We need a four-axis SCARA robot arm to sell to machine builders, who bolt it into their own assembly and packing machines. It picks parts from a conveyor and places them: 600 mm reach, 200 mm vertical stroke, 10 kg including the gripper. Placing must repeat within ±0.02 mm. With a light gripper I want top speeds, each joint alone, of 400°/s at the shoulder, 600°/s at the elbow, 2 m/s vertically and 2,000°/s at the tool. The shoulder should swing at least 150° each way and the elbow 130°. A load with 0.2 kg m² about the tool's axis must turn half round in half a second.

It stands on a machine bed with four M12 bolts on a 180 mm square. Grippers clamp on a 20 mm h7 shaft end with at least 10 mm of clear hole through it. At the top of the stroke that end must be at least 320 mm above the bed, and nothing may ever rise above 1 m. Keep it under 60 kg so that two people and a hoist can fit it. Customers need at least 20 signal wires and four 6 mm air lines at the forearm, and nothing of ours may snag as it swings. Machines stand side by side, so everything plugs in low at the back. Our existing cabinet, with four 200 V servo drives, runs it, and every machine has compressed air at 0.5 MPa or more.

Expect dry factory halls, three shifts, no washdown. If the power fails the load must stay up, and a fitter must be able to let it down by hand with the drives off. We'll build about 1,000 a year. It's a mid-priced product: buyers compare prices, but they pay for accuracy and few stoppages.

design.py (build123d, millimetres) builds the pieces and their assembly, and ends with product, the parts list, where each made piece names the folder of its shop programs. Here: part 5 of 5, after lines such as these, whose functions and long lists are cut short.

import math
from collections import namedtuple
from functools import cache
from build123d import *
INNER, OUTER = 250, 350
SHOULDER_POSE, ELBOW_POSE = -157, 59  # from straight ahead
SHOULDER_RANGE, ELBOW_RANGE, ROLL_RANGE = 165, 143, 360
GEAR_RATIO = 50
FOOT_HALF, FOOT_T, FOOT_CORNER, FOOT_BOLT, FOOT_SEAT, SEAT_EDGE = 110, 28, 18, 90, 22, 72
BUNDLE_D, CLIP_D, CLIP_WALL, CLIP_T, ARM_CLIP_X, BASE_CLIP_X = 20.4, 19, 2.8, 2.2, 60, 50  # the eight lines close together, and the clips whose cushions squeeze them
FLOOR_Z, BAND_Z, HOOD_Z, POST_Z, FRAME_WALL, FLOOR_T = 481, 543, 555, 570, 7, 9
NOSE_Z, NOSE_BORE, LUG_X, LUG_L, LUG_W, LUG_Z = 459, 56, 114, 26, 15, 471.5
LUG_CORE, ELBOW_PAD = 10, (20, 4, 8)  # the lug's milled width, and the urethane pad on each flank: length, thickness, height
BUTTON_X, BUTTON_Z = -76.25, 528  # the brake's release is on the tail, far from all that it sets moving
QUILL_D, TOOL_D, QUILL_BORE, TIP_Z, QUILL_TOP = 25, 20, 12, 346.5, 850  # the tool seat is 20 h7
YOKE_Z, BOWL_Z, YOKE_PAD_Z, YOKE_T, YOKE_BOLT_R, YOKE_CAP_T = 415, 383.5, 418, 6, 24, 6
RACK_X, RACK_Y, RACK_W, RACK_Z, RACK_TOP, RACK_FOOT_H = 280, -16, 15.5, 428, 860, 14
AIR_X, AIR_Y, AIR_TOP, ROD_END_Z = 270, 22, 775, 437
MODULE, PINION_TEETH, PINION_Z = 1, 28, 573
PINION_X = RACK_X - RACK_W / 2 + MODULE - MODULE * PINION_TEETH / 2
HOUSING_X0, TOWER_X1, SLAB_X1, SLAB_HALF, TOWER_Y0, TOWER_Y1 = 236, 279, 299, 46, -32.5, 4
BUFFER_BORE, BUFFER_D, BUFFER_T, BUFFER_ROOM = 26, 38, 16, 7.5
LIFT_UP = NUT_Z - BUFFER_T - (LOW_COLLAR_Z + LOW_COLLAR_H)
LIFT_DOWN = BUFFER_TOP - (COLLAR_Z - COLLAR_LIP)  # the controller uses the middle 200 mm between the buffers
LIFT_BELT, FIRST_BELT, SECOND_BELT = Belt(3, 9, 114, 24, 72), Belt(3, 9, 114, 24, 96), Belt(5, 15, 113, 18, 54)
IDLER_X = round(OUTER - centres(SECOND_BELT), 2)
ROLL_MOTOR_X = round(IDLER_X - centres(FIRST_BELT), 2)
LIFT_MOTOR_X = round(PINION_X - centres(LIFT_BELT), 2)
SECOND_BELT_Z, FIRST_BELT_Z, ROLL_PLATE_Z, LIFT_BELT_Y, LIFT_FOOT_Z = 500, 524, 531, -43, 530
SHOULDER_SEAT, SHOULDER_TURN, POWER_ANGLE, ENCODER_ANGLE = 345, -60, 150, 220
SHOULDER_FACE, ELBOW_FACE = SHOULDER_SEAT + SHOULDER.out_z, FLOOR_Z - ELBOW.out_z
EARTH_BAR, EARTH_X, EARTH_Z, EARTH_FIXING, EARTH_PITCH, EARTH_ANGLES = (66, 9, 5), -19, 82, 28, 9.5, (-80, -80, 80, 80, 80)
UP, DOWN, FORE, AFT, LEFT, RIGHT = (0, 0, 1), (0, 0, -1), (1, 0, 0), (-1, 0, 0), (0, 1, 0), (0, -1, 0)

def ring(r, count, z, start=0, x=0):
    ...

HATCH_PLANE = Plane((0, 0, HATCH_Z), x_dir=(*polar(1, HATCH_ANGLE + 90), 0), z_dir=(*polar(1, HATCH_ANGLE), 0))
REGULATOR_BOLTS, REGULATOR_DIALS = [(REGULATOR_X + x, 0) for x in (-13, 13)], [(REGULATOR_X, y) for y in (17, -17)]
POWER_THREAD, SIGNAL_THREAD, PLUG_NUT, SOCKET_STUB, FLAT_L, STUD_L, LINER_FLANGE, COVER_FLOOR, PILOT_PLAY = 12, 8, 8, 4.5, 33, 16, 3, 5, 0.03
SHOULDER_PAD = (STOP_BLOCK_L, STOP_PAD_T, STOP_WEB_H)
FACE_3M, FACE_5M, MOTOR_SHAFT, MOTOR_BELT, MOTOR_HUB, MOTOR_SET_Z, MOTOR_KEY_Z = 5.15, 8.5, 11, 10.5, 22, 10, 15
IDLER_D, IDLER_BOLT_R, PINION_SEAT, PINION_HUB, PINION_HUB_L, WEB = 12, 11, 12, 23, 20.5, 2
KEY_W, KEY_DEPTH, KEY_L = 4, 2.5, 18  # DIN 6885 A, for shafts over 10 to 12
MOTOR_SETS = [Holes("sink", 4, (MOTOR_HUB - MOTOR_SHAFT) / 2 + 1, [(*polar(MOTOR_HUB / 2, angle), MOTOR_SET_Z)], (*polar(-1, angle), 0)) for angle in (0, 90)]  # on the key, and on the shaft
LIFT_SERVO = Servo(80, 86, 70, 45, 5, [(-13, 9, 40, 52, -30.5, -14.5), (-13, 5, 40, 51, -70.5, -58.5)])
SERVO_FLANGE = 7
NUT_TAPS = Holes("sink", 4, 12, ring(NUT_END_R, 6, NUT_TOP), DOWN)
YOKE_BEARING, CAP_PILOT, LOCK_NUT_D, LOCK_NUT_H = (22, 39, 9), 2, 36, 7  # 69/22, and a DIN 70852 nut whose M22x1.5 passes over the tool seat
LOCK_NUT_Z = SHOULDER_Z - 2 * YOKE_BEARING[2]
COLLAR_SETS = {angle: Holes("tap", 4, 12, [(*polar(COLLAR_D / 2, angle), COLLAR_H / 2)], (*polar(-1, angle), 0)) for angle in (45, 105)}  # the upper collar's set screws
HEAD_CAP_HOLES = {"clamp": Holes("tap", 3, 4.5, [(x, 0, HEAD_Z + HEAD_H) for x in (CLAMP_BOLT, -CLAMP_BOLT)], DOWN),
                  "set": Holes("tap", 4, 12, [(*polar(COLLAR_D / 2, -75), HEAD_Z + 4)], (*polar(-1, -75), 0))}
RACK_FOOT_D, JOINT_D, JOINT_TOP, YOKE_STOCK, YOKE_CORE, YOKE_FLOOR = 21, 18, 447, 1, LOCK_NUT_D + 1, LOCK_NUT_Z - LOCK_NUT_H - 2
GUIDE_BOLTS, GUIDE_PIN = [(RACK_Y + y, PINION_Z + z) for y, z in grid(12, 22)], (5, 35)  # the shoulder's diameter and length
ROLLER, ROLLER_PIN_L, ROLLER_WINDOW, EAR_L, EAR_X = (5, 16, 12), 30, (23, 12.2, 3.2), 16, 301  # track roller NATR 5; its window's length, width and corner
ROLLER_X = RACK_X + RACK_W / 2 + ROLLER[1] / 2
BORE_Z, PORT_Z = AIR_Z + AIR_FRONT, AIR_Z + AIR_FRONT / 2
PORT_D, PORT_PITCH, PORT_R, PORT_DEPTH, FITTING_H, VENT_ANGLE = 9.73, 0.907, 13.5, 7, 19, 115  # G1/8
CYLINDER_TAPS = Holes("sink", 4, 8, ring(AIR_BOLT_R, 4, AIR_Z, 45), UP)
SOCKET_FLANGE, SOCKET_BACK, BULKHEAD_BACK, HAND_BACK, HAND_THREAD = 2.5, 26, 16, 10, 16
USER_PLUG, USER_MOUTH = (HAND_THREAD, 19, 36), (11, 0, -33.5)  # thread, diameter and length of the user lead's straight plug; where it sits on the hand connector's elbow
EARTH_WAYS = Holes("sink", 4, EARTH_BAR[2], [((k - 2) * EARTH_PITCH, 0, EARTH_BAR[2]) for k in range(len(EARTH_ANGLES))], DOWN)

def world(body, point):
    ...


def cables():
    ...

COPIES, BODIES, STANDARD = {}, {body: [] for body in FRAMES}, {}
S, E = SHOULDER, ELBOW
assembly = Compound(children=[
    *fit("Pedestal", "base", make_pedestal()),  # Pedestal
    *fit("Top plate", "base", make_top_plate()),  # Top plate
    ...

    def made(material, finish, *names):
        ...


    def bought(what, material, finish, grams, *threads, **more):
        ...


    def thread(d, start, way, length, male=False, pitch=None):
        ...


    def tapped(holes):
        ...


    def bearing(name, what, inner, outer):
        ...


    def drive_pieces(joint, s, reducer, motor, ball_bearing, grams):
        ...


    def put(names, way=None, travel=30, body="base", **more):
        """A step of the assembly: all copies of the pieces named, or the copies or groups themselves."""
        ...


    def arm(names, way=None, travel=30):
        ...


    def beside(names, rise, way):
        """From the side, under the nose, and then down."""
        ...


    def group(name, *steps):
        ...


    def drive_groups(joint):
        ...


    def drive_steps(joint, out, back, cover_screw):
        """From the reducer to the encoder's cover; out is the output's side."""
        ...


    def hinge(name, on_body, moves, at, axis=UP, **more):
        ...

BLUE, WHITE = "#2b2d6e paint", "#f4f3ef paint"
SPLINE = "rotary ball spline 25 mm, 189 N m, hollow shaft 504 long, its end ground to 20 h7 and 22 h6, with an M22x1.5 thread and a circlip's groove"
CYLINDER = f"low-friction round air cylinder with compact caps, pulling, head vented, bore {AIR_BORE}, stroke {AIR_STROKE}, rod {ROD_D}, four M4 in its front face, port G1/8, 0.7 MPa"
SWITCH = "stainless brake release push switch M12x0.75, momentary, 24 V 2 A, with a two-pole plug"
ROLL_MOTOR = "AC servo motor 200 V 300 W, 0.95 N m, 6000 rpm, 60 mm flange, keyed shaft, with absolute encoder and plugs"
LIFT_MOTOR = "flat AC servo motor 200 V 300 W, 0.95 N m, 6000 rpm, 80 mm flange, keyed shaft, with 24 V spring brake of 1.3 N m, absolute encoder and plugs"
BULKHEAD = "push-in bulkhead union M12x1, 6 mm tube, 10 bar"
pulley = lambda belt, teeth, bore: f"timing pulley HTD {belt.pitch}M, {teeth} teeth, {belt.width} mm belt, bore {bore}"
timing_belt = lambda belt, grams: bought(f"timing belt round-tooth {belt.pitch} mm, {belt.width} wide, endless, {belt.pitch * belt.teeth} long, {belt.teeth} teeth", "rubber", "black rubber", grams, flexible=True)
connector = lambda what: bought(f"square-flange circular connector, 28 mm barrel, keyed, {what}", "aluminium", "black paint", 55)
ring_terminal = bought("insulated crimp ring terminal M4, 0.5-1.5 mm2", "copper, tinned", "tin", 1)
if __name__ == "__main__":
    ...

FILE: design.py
    stop_pad = lambda size, grams: bought("urethane buffer pad {0:g} x {2:g} x {1:g}, 90 Shore A".format(*size), "TPU", "black rubber", grams)
    end_washer = bought("large washer ISO 7093 M5, 5.3 x 15 x 1.2", "steel", "zinc steel", 1.5)
    bulkhead_body = bought(BULKHEAD, "nickel brass", "nickel", 14, thread(12, (0, 0, 0), DOWN, BULKHEAD_BACK - 3, True, 1))
    bulkhead_nut = bought("hexagon panel nut M12x1, 14 across", "nickel brass", "nickel", 1.4, thread(12, (0, 0, 0), DOWN, 3, pitch=1))
    LIFT_PER_DEGREE = math.pi * MODULE * PINION_TEETH / 360

    product = {
        "name": "Four-axis SCARA robot, 600 mm reach, 10 kg",
        "yearly": 1000,
        "pieces": {
            **STANDARD,
            **made("aluminium A356", BLUE, "Pedestal"), **made("steel C45", BLUE, "Top plate"), **made("ABS", "#2b2d6e plastic", "Hatch"),
            **made("steel DC01", BLUE, "Connector panel", "Rear cover"), **made("steel DC01", WHITE, "User panel"),
            **made("galvanised steel DX51D", "zinc steel", "Bottom plate", "Service bracket"), **made("FR4", "green plastic", "Battery board"),
            **made("aluminium A356", WHITE, "Inner arm", "Outer frame", "Yoke"), **made("ABS", "#f4f3ef plastic", "Top cover", "Elbow cover", "Lower cover", "Access cap", "Hood"),
            **made("steel C45", "blackened steel", "Stop block"), **made("steel C45", "steel", "Idler shaft"), **made("steel DC01", "zinc steel", "Roll motor plate", "Lift motor plate", "Guide bridge"),
            **made("aluminium 6061-T6", "aluminium", "Idler bracket", "Quill pulley", "Stop sleeve", "Buffer seat", "Lift housing"),
            **made("stainless steel 303", "stainless steel", "Lower collar", "Upper collar", "Head cap", "Yoke cap", "Rack foot"), **made("acetal (POM)", "#d9d4c4 plastic", "Hose guide"),
            **made("steel C45", "grey phosphated steel", "Rack"), **made("case-hardening steel 16MnCr5", "steel", "Pinion shaft"), **made("phosphor bronze", "bronze", "Rack guide"),
            **made("spring steel", "steel", "Guide spring"), **made("acetal (POM)", "white plastic", "Shoulder cable liner", "Liner bush"), **made("aluminium 6061-T6", "aluminium", "Elbow cable liner"),
            **drive_pieces("Shoulder", S, "strain wave reducer, hollow unit 40, 50 to 1, 137 N m, bore 46", "frameless AC servo motor 115 x 25, potted, 200 V 1000 W, 4.3 N m, 0.72 N m/A, 4500 rpm",
                           "thin section ball bearing 6814, 70 x 90 x 10", (4900, 2150, 650, 820, 230, 330, 50, 85, 40, 60)),
            **drive_pieces("Elbow", E, "strain wave reducer, high-torque hollow unit 25, 50 to 1, 51 N m, bore 29", "frameless AC servo motor 85 x 23, potted, 200 V 900 W, 2.4 N m, 0.48 N m/A, 6000 rpm",
                           "thin section ball bearing 6810, 50 x 65 x 7", (1360, 570, 170, 430, 90, 170, 20, 32, 20, 40)),
            "Board spacer": bought("aluminium round spacer M3 x 6, plain, outside 6", "aluminium", "aluminium", 0.3),
            "Cell holder": bought("battery holder 2 x AA, 3.6 V, common minus and a plus lead each, with a three-pole plug", "PP", "black plastic", 10),
            "Cell": bought("lithium thionyl chloride cell AA, 3.6 V 2.6 Ah, not rechargeable, with PTC protection", "steel", "#6a3d8f plastic", 17),
            "Harness clip": bought(f"cushioned P-clamp {CLIP_D} mm, band 15 wide, M6", "zinc steel", "zinc steel", 15),
            "Harness tie": bought("heat-stabilised nylon cable tie, 4.8 wide, 160 long", "PA6", "white plastic", 0.8),
            "Hatch grommet": bought("flanged rubber grommet for a 4 mm cover peg, for a 10 mm hole", "rubber NBR", "black rubber", 0.6),
            "Panel washer": bought("serrated contact washer DIN 6798 A, M4, 4.3 x 8", "spring steel", "zinc steel", 0.15),
            "Motor connector": bought("square-flange circular connector MIL-DTL-5015, shell 22, keyed, 19 poles, 500 V 13 A", "aluminium", "black paint", 70),
            "User line connector": connector("25 poles, 30 V 1 A"), "Encoder connector": connector("17 poles, 30 V 1 A"),
            "Hand connector": bought("square-flange circular feed-through connector, keyed, 24 poles, 30 V 1 A, with dust cap", "PBT-GF30", "black plastic", 35,
                                     thread(HAND_THREAD, (0, 0, -HAND_BACK - 1), DOWN, PLUG_NUT, True)),
            "Hand connector elbow": bought("right-angle circular adapter M16, socket to pins, keyed, 24 poles, 30 V 1 A", "PBT-GF30", "black plastic", 18,
                                           thread(HAND_THREAD, (0, 0, -HAND_BACK - 1), DOWN, PLUG_NUT), thread(HAND_THREAD, USER_MOUTH, FORE, PLUG_NUT, True)),
            "User plug": bought("straight moulded circular plug M16, keyed, 24 poles, 30 V 1 A", "PBT-GF30", "black plastic", 14, thread(HAND_THREAD, (0, 0, 0), UP, PLUG_NUT)),
            "Air bulkhead": bulkhead_body, "Hand air bulkhead": bulkhead_body, "Bulkhead nut": bulkhead_nut, "Hand bulkhead nut": bulkhead_nut,
            "Earth terminal": ring_terminal, "Earth bar": bought("tinned brass earth bar {} x {} x {}, five M4 ways".format(*EARTH_BAR), "brass", "tin", 21, tapped(EARTH_WAYS)),
            "Shoulder stop pad": stop_pad(SHOULDER_PAD, 3.5), "Elbow stop pad": stop_pad(ELBOW_PAD, 0.8),
            "Balance regulator": bought("relieving precision air regulator with gauge and locking knob, 0.02 to 0.7 MPa, 6 mm push-in ports", "zinc", "dark grey plastic", 190, *[thread(4, (*p, 0), DOWN, 7) for p in REGULATOR_BOLTS]),
            "Release switch": bought(SWITCH, "stainless steel 304", "stainless steel", 5, thread(12, (0, 0, 0), DOWN, 12, True, 0.75)),
            "Release button": bought(SWITCH, "stainless steel 304", "stainless steel", 0.8),
            "Release switch nut": bought("hexagon panel nut M12x0.75, 14 across", "nickel brass", "nickel", 1.1, thread(12, (0, 0, 0), DOWN, 3, pitch=0.75)),
            "Roll motor": bought(ROLL_MOTOR, "aluminium", "black paint", 1100), "Roll motor shaft": bought(ROLL_MOTOR, "steel", "steel", 50),
            "Lift motor": bought(LIFT_MOTOR, "aluminium", "black paint", 2300, *[thread(5, p, DOWN, SERVO_FLANGE) for p in ring(LIFT_SERVO.bolt_r, 4, 0, 45)]),
            "Lift motor shaft": bought(LIFT_MOTOR, "steel", "steel", 50),
            "Motor pulley": bought(pulley(LIFT_BELT, LIFT_BELT.small, MOTOR_SHAFT) + ", keyway and two set screws", "steel", "steel", 46,
                                   *[thread(4, holes.at[0], holes.way, (MOTOR_HUB - MOTOR_SHAFT) / 2) for holes in MOTOR_SETS]),
            "Middle pulley": bought(pulley(SECOND_BELT, SECOND_BELT.small, IDLER_D) + ", keyway", "steel", "steel", 60),
            "Idler pulley": bought(pulley(FIRST_BELT, FIRST_BELT.large, IDLER_D) + ", four screw holes", "aluminium 6061", "aluminium", 78),
            "Pinion pulley": bought(pulley(LIFT_BELT, LIFT_BELT.large, PINION_SEAT) + ", keyway", "aluminium 6061", "aluminium", 55),
            "First roll belt": timing_belt(FIRST_BELT, 7), "Second roll belt": timing_belt(SECOND_BELT, 30), "Lift belt": timing_belt(LIFT_BELT, 7),
            **bearing("Upper idler bearing", "flanged ball bearing F6901, 12 x 24 x 6", 4, 9), **bearing("Yoke bearing", "ball bearing 69/22, 22 x 39 x 9, of a pair ground for preload", 15, 26),
            **{f"{name} bearing {which} ring": {"bought": what} for name, what in (("Near", "BEARING 6804"), ("Far", "BEARING 6901"), ("Lower idler", "BEARING 6901")) for which in ("inner", "outer")},
            **bearing("Rack roller", "needle track roller bearing NATR 5, 5 x 16 x 12, sealed", 4, 10),
            "Key": bought(f"parallel key DIN 6885 A {KEY_W} x {KEY_W} x {KEY_L}", "steel C45", "steel", 2.1), "Idler end washer": end_washer, "Pinion end washer": end_washer,
            "Idler spacer": bought("hardened bearing spacer ring 12 x 15.5 x 1", "steel", "steel", 0.6),
            "Guide screw": bought("shoulder screw {} x {}, M4, 12.9".format(*GUIDE_PIN), "steel", "black steel", 7.9, thread(4, (0, 0, 0), DOWN, 8, True)),
            "Grease nipple": bought("straight cone-head grease nipple M6, 7 across", "steel", "zinc steel", 3.1, thread(6, (0, 0, 0), DOWN, 5.5, True)),
            "Collar circlip": bought("shaft circlip DIN 471 25 x 1.2, groove 23.9 x 1.3", "spring steel", "blackened spring steel", 1.8),
            "Spline outer ring": bought(SPLINE, "steel", "steel", 280), "Spline nut": bought(SPLINE, "steel", "steel", 620, tapped(NUT_TAPS)),
            "Quill": bought(SPLINE, "steel", "chrome", 1350, thread(YOKE_BEARING[0], (0, 0, LOCK_NUT_Z + 1), DOWN, LOCK_NUT_H + 2, True)),
            "Lock nut": bought("slotted round nut DIN 70852 M22x1.5, 36 x 7", "steel", "black steel", 30, thread(YOKE_BEARING[0], (0, 0, 0), DOWN, LOCK_NUT_H)),
            "Buffer": bought(f"urethane buffer ring {BUFFER_BORE} x {BUFFER_D} x {BUFFER_T}, 90 Shore A", "TPU", "#d9d4c4 plastic", 11.6),
            "Reference spacer": bought("stainless round spacer M4 x 8, plain, outside 8", "stainless steel 304", "stainless steel", 2.3),
            "Balance cylinder": bought(CYLINDER, "stainless steel 304", "chrome", 300, tapped(CYLINDER_TAPS), thread(PORT_D, (-PORT_R, 0, PORT_Z), FORE, PORT_DEPTH, pitch=PORT_PITCH)),
            "Piston rod": bought(CYLINDER, "steel", "chrome", 200, thread(8, (0, 0, ROD_END_Z), UP, JOINT_TOP + 1 - ROD_END_Z, True)),
            "Floating joint": bought("floating joint M8 to M6 for a cylinder rod, 540 N", "steel", "stainless steel", 36, thread(8, (0, 0, JOINT_TOP), DOWN, 12), thread(6, (0, 0, YOKE_PAD_Z), UP, 10)),
            "Cylinder fitting": bought("push-in pneumatic fitting G1/8, 6 mm tube, straight, 10 bar", "brass", "nickel", 14, thread(PORT_D, (0, 0, 0), DOWN, 6, True, PORT_PITCH)),
        },
        "bodies": BODIES,
        # Every screw of a drive, pulley, collar or stop, and the quill's nut, goes in with medium thread locker.
        "joins": [
            *[[f"{joint} {a}-1", f"{joint} {b}-1", how] for joint in ("Shoulder", "Elbow") for a, b, how in (
                ("stator", "motor housing", "glue"), ("rotor", "rotor shaft", "glue"), ("encoder ring", "rotor shaft", "glue"), ("shaft seal", "motor housing", "press"),
                ("bearing inner ring", "rotor shaft", "press"), ("bearing outer ring", "end shield", "glue"))],
            *[[cell, "Cell holder-1", "snap"] for cell in COPIES["Cell"]], ["Harness tie-1", "Elbow cable liner-1", "tie"],
            *[[copy, "Hood-1", "press"] for copy in COPIES["Hood insert"] + COPIES["Panel insert"]],
            *[join for copy in COPIES["Hatch grommet"] for join in ([copy, "Pedestal-1", "glue"], ["Hatch-1", copy, "snap"])],
            *[[pin, "Outer frame-1", "press"] for pin in COPIES["Lift dowel"]], ["Roller pin-1", "Rack guide-1", "press"],
            *[[f"{name} idler bearing outer ring-1", "Idler bracket-1", "glue"] for name in ("Upper", "Lower")], *[[f"{name} bearing inner ring-1", "Pinion shaft-1", "press"] for name in ("Near", "Far")],
            *[[f"{name} collar-1", "Quill-1", "clamp"] for name in ("Lower", "Upper")], ["Collar circlip-1", "Quill-1", "snap"],
            ["Buffer-1", "Spline nut-1", "glue"], ["Buffer-2", "Buffer seat-1", "glue"],
            *[[copy, "Stop block-1", "glue"] for copy in COPIES["Shoulder stop pad"]], *[[copy, "Outer frame-1", "glue"] for copy in COPIES["Elbow stop pad"]],
        ],

        "joints": [
            # The controller's limits. Just beyond them a pad of the stop block meets its screw at 166.5 degrees, and a pad of the lug its screw at 143.4.
            # The controller's braking curves are those of the dynamic brakes: toward a limit, at full load, 45 degrees a second and 4.5 more for each degree left. So even with the drives dead
            # at most 3.7 J reach the shoulder's pad and 1 J the elbow's, which they take in half of their thickness. Screws, keyed block and lug bear three times the motors' peaks of 3.8 and 1.1 kN.
            # It also keeps a zone round the pedestal's rear housing: within 250 of the shoulder's axis and behind it, the yoke stays above 300
            hinge("shoulder", "base", "inner arm", (0, 0, SHOULDER_FACE), range=[-SHOULDER_RANGE - SHOULDER_POSE, SHOULDER_RANGE - SHOULDER_POSE]),
            hinge("elbow", "inner arm", "outer arm", (INNER, 0, ELBOW_FACE), range=[-ELBOW_RANGE - ELBOW_POSE, ELBOW_RANGE - ELBOW_POSE]),
            hinge("lift", "outer arm", "yoke", (OUTER, 0, NOSE_Z), type="slide", range=[LIFT_DOWN, LIFT_UP]),
            hinge("roll", "yoke", "quill", (OUTER, 0, YOKE_Z), range=[-ROLL_RANGE, ROLL_RANGE]),
            hinge("shoulder rotor", "base", "shoulder rotor", (0, 0, SHOULDER_SEAT)), hinge("elbow rotor", "outer arm", "elbow rotor", (0, 0, FLOOR_Z)),
            hinge("pinion", "outer arm", "pinion", (PINION_X, RACK_Y, PINION_Z), RIGHT), hinge("lift rotor", "outer arm", "lift rotor", (LIFT_MOTOR_X, TOWER_Y0, PINION_Z), RIGHT),
            hinge("rack roller", "outer arm", "rack roller", (ROLLER_X, RACK_Y, PINION_Z), RIGHT),
            hinge("spline nut", "outer arm", "spline nut", (OUTER, 0, FLOOR_Z)), hinge("idler", "outer arm", "idler", (IDLER_X, 0, SECOND_BELT_Z)),
            hinge("roll rotor", "outer arm", "roll rotor", (ROLL_MOTOR_X, 0, ROLL_PLATE_Z)),
            # The switch's own spring keeps its button out
            hinge("release button", "outer arm", "release button", (BUTTON_X, 0, BUTTON_Z), FORE, type="slide", range=[0, 1.5], holds_by=["Release button-1", "Release switch-1"]),
        ],
        "stops": [{"joint": "lift", "at": LIFT_UP, "between": ["Lower collar-1", "Buffer-1"]}, {"joint": "lift", "at": LIFT_DOWN, "between": ["Upper collar-1", "Buffer-2"]}],
        "couples": [
            {"follows": "shoulder rotor", "drive": "shoulder", "ratio": -GEAR_RATIO, "between": ["Shoulder wave generator-1", "Shoulder reducer output-1"], "unit": True},
            {"follows": "elbow rotor", "drive": "elbow", "ratio": GEAR_RATIO, "between": ["Elbow wave generator-1", "Elbow reducer output-1"], "unit": True},
            {"follows": "pinion", "drive": "lift", "ratio": 1 / LIFT_PER_DEGREE, "between": ["Pinion shaft-1", "Rack-1"]},
            {"follows": "rack roller", "drive": "lift", "ratio": -360 / (math.pi * ROLLER[1]), "between": ["Rack roller outer ring-1", "Rack-1"], "friction": True},
            {"follows": "lift rotor", "drive": "pinion", "ratio": LIFT_BELT.large / LIFT_BELT.small, "between": ["Motor pulley-2", "Pinion pulley-1"], "belt": "Lift belt-1"},
            {"follows": "spline nut", "drive": "roll", "ratio": 1, "between": ["Spline nut-1", "Quill-1"], "unit": True},
            {"follows": "idler", "drive": "spline nut", "ratio": SECOND_BELT.large / SECOND_BELT.small, "between": ["Middle pulley-1", "Quill pulley-1"], "belt": "Second roll belt-1"},
            {"follows": "roll rotor", "drive": "idler", "ratio": FIRST_BELT.large / FIRST_BELT.small, "between": ["Motor pulley-1", "Idler pulley-1"], "belt": "First roll belt-1"},
        ],
        # The controller limits each peak to what the gearing bears: the reducers' repeated peaks, and a pull of 170 N in the 3 mm belts. The lift's brake pulls 113 N there, and holds 279 N at the rack.
        # The speeds are each axis's own top speed. From the payload set and the quill's depth the controller lowers speed and acceleration, so that the tool's tilting moment stays under 100 N m
        "drives": [
            {"joint": "shoulder", "by": ["Shoulder stator-1", "Shoulder rotor-1"], "rated": 137, "peak": 400, "speed": 450, "brake": False},
            {"joint": "elbow", "by": ["Elbow stator-1", "Elbow rotor-1"], "rated": 51, "peak": 127, "speed": 667, "brake": False},
            {"joint": "lift", "by": ["Lift motor-1", "Lift motor shaft-1"], "rated": 185, "peak": 380, "speed": 2300, "brake": True},
            {"joint": "roll", "by": ["Roll motor-1", "Roll motor shaft-1"], "rated": 10, "peak": 21, "speed": 2220, "brake": False},
        ],
        "tools": [{"on": "Quill-1", "at": world("quill", (OUTER, 0, TIP_Z)), "payload_kg": 10}],
        # Rails, all from the controller's cabinet through the three base connectors. Each lead ends in a keyed plug at its motor, encoder, switch or connector:
        #   200 V three-phase from four servo drives, by the motor connector (13 A a pin): shoulder 6 A rated and 18 A peak, on two pins a phase and a 6.5 mm cable of 4 x 1.25 mm2;
        #     elbow 5 and 7.5 A (161 V of back-EMF at top speed), lift 2 and 4.5 A, roll 2 and 4.5 A, in the 7.5 mm motor trunk. The drives are fused in the cabinet.
        #     The trunk has 13 ETFE cores of 0.5 mm2: nine phases, earth, and three of 24 V. Its tails have four cores, and the lift's six.
        #   24 V 0.4 A from the lift drive's brake output, on two cores of the trunk and the lift's tail; the release button bridges that output from the third.
        #     That core is live only in the pendant's release mode, with the lift's phases shorted, so that the quill creeps at 0.12 m/s at most, whatever its load or the air does.
        #   Earth: one wire of 1.25 mm2 from the earth pin to the bar on the panel. From its other four ways: the shoulder motor's stud, the inner arm, the shoulder cable's core, and the trunk's core,
        #     which a crimped splice at the breakout carries on to the elbow motor's stud, the outer frame and both servo motors. All lie on bare metal.
        #     The motors' studs bite their stators. Housing, top plate and pedestal are bolted on bare faces, and serrated washers bond the panel to the pedestal.
        #   5 V 0.6 A for the four encoders, and one serial pair for each, by the encoder connector and the battery board; from there a 3.5 mm cable to the shoulder, and the 5.5 mm encoder trunk with three tails.
        #   3.6 V 0.2 mA from the two cells, each through its own diode on the board, keeps the encoders' turn counts while the controller is off; they are changed one at a time.
        #   24 user lines, 30 V 1 A, from the user line connector to the hand connector. Air at 0.35 MPa: four 6 mm lines to the hood, and a fifth by the regulator to the cylinder's rod side.
        # The two-channel emergency stop of the controller and its pendant is a controlled stop (IEC 60204-1, category 1): the drives brake at peak torque, then the lift's brake drops and the contactors open.
        #   When the mains fail they do the same, on the energy that they win back. If a drive trips, normally closed contacts lay a dynamic brake across its motor's phases:
        #   7 ohms a phase at the shoulder and 12 at the elbow (12.5 and 7.5 A, 450 and 180 N m at top speed, within the reducers' momentary peaks; the speed halves every 0.14 s), and a short at lift and roll.
        # The lines go in one at a time from the pedestal, slim end first, and come out in reverse, none cut: the user lead (its plug is 19 across, the least bore 25.6), the motor trunk and the encoder trunk
        #   (their plugs, 16 wide at most, hang one behind the other on tails of unlike length), then the tubes. Tie and clips are closed last.
        "cables": cables(),
        "order": [
            *drive_groups("Shoulder"), *drive_groups("Elbow"),
            group("shoulder drive", put("Top plate"), *drive_steps("Shoulder", UP, DOWN, "Shoulder cover screw")),
            group("service unit", put("Bottom plate"), put("Service bracket", UP), put("Bracket screw", DOWN), put("Bracket nut", UP), put("Board spacer", AFT), put("Battery board", AFT), put("Board screw", AFT),
                  put("Harness clip-1", UP), put("Base clip screw", DOWN), put("Clip nut", UP)),
            group("base panel", put("Connector panel"), put("Air bulkhead", LEFT), put("Bulkhead nut", RIGHT), put("Earth bar", RIGHT), put("Earth screw", RIGHT),
                  put(", ".join(COPIES["Earth terminal"][:-2]), RIGHT), put("Earth way screw", RIGHT),
                  put("Motor connector, User line connector, Encoder connector", LEFT), put("Connector screw", LEFT)),
            group("rear panel", put("Rear cover"), put("Balance regulator", RIGHT), put("Regulator screw", LEFT), put("Cell holder", RIGHT), put("Holder screw", RIGHT), put("Cell", RIGHT)),
            group("inner link", put("Inner arm"), put("Stop block", DOWN), put("Stop block screw", DOWN), put("Shoulder stop pad", DOWN),
                  put("Harness clip-2", UP, 80), put("Clip screw", UP, 80), put("Liner bush", UP),
                  put("Earth terminal-6", UP, 90), put("Arm earth screw", UP, 90),
                  put("Elbow cover", UP, 40), put("Elbow cover screw", UP), put("Elbow stop screw", UP), put("Access cap", UP), put("Cap screw", UP)),
            group("idler spindle", arm("Idler shaft"), arm("Upper idler bearing outer ring, Upper idler bearing inner ring", DOWN, 40), arm("Idler spacer-1", DOWN), arm("Key-2", FORE)),
            group("idler unit", arm("Idler bracket"), arm("Idler jack screw", FORE), arm("Middle pulley", AFT, 40), arm("@idler spindle", UP, 40), arm("Idler spacer-2", DOWN),
                  arm("Lower idler bearing outer ring, Lower idler bearing inner ring", DOWN), arm("Idler end washer", DOWN), arm("Idler end screw", DOWN)),
            group("roll unit", arm("Roll motor plate"), arm("Roll tension nut", AFT), arm("Roll tension screw", AFT), arm("Roll motor, Roll motor shaft", UP), arm("Roll motor screw", UP, 80),
                  arm("Key-1", FORE), arm("Motor pulley-1", DOWN), arm("Pulley set screw-1", FORE), arm("Pulley set screw-2", RIGHT)),
            group("pinion unit", arm("Pinion shaft"), arm("Far bearing inner ring, Far bearing outer ring", LEFT), arm("Near bearing inner ring, Near bearing outer ring", RIGHT), arm("Key-3", FORE)),
            group("lift motor unit", arm("Lift motor plate"), arm("Lift tension nut", AFT), arm("Lift tension screw", AFT), arm("Lift motor, Lift motor shaft", LEFT), arm("Lift motor screw", RIGHT),
                  arm("Key-4", FORE), arm("Motor pulley-2", RIGHT), arm("Pulley set screw-3", FORE), arm("Pulley set screw-4", UP)),
            group("guide unit", arm("Rack guide"), arm("Rack roller inner ring, Rack roller outer ring", FORE), arm("Roller pin", RIGHT, 35)),
            group("cylinder unit", arm("Balance cylinder, Piston rod"), arm("Cylinder fitting", AFT)),
            group("lift unit", arm("Lift housing"), arm("Grease nipple", UP), arm("@pinion unit", RIGHT, 40), arm("Rack", FORE), arm("@guide unit", FORE), arm("Guide spring", FORE), arm("Guide bridge", FORE),
                  arm("Guide screw", FORE, 50), arm("Backstop screw", FORE), arm("Backstop nut", FORE), arm("@cylinder unit", UP, 170), arm("Cylinder screw", DOWN), arm("@lift motor unit", RIGHT, 100), arm("Lift plate screw", RIGHT),
                  arm("Pinion pulley", RIGHT), arm("Pinion end washer", RIGHT), arm("Pinion end screw", RIGHT), put("Lift belt", in_place="wound")),
            group("user unit", arm("User panel"), arm("Hand air bulkhead", UP), arm("Hand bulkhead nut", DOWN), arm("Hand connector", UP), arm("Hand connector screw", UP),
                  arm("Hand connector elbow", DOWN), arm("User plug", FORE)),
            group("hood unit", arm("Hood"), arm("Hood insert", DOWN), arm("Panel insert", UP)),
            group("outer link", arm("Outer frame"), arm("Elbow stop pad", DOWN), arm("Earth terminal-7", UP, 20), arm("Frame earth screw", UP, 70), arm("Release switch, Release button", AFT), arm("Release switch nut", FORE),
                  *drive_steps("Elbow", DOWN, UP, "Elbow motor screw"), arm("Lift dowel", UP, 50),
                  arm("Spline outer ring, Spline nut, Quill", UP, 220), arm("Spline flange screw", UP, 80), arm("Quill pulley", UP, 370), arm("Stop sleeve", UP, 330), arm("Quill pulley screw", UP, 100),
                  arm("Buffer seat", UP, 260), arm("Seat set screw", FORE), arm("Buffer-2", UP, 250),
                  arm("@idler unit", UP, 90), arm("Idler washer", DOWN), arm("Idler screw", DOWN), put("Second roll belt", in_place="wound"),
                  arm("Idler pulley", UP, 50), arm("Idler pulley screw", UP, 45), arm("@roll unit", UP, 70), put("First roll belt", in_place="wound"),
                  arm("@lift unit", UP, 150), arm("Lift housing screw", DOWN, 50), arm("Plate washer", UP, 40), arm("Plate screw", UP, 50),
                  arm("Buffer-1", DOWN, 100), arm("Lower collar", DOWN, 90), arm("Lower collar screw", LEFT), arm("Yoke cap", DOWN, 80),
                  *[arm(f"Yoke bearing inner ring-{k}, Yoke bearing outer ring-{k}", DOWN, 70) for k in (1, 2)], arm("Lock nut", DOWN, 60),
                  arm("Rack foot", DOWN), arm("Floating joint", DOWN), arm("Yoke", DOWN, 110), arm("Rack screw", DOWN, 35), arm("Floating joint screw", DOWN),
                  *[beside(copy, 14, LEFT if k < 3 else RIGHT) for k, copy in enumerate(COPIES["Yoke screw"])], arm("Reference spacer", FORE, 90), beside("Reference screw", 21, FORE),
                  put("Upper collar", UP, 40), arm("Upper collar screw", LEFT), *[arm(copy, -Vector(holes.way)) for copy, holes in zip(COPIES["Collar set screw"], COLLAR_SETS.values())],
                  put("Collar circlip", UP, 12), put("Head cap", UP), arm("Head set screw", -Vector(HEAD_CAP_HOLES["set"].way)), put("Hose guide", UP), put("Hose guide screw", UP)),
            put("Pedestal"), put("Hatch grommet", -HATCH_PLANE.z_dir),
            put("@service unit", DOWN, 190), put("Bottom screw", DOWN), put("@shoulder drive", UP, 140), put("Rim screw", UP), put("Shoulder stop screw", UP),
            put("@inner link", UP, 40), put("Shoulder output screw", UP, 90), put("@outer link", UP, 140), put("Elbow output screw", DOWN, 70),
            put("Shoulder encoder plug", path=[[0, 0, -10], [45, 75, 0], [0, 0, 15], [0, 110, 0]]), put("Shoulder power plug", path=[[0, 0, -10], [0, 125, 0]]),  # through the rear opening
            put("Elbow power plug, Elbow encoder plug", UP, 12), put("Harness tie", in_place="tied"),
            put("@base panel", LEFT, 40), put("Panel washer", LEFT), put("Panel screw", LEFT), put("@rear panel", LEFT, 40), put("Rear screw", LEFT), put("Hatch", HATCH_PLANE.z_dir),
            put("Lower cover", DOWN), put("Lower cover screw", DOWN, 60), put("Top cover", UP), put("Top cover screw", UP),
            put("@hood unit", UP, 320), put("Hood screw", DOWN, 95), put("@user unit", UP, 150), put("User panel screw", UP),
        ],
        "show": [
            {"move": {"shoulder": 95, "elbow": -10}, "seconds": 1}, {"move": {"lift": -170}, "seconds": 0.6}, {"move": {"lift": 5}, "seconds": 0.6},
            {"move": {"shoulder": 215, "elbow": -130, "roll": 180}, "seconds": 1.4}, {"move": {"lift": -170}, "seconds": 0.6}, {"move": {"lift": 0}, "seconds": 0.6},
            {"move": {"shoulder": 0, "elbow": 0, "roll": 0}, "seconds": 1.6},
        ],
        "stands": False, "mounted": ["Pedestal-1"],
        "carries": [{"on": ["Quill-1"], "newtons": 98}],
        "spec": {"grams": 53000, "volts": 200, "mates": [["Pedestal-1", f"holes {2 * FOOT_BOLT}"]]},
    }
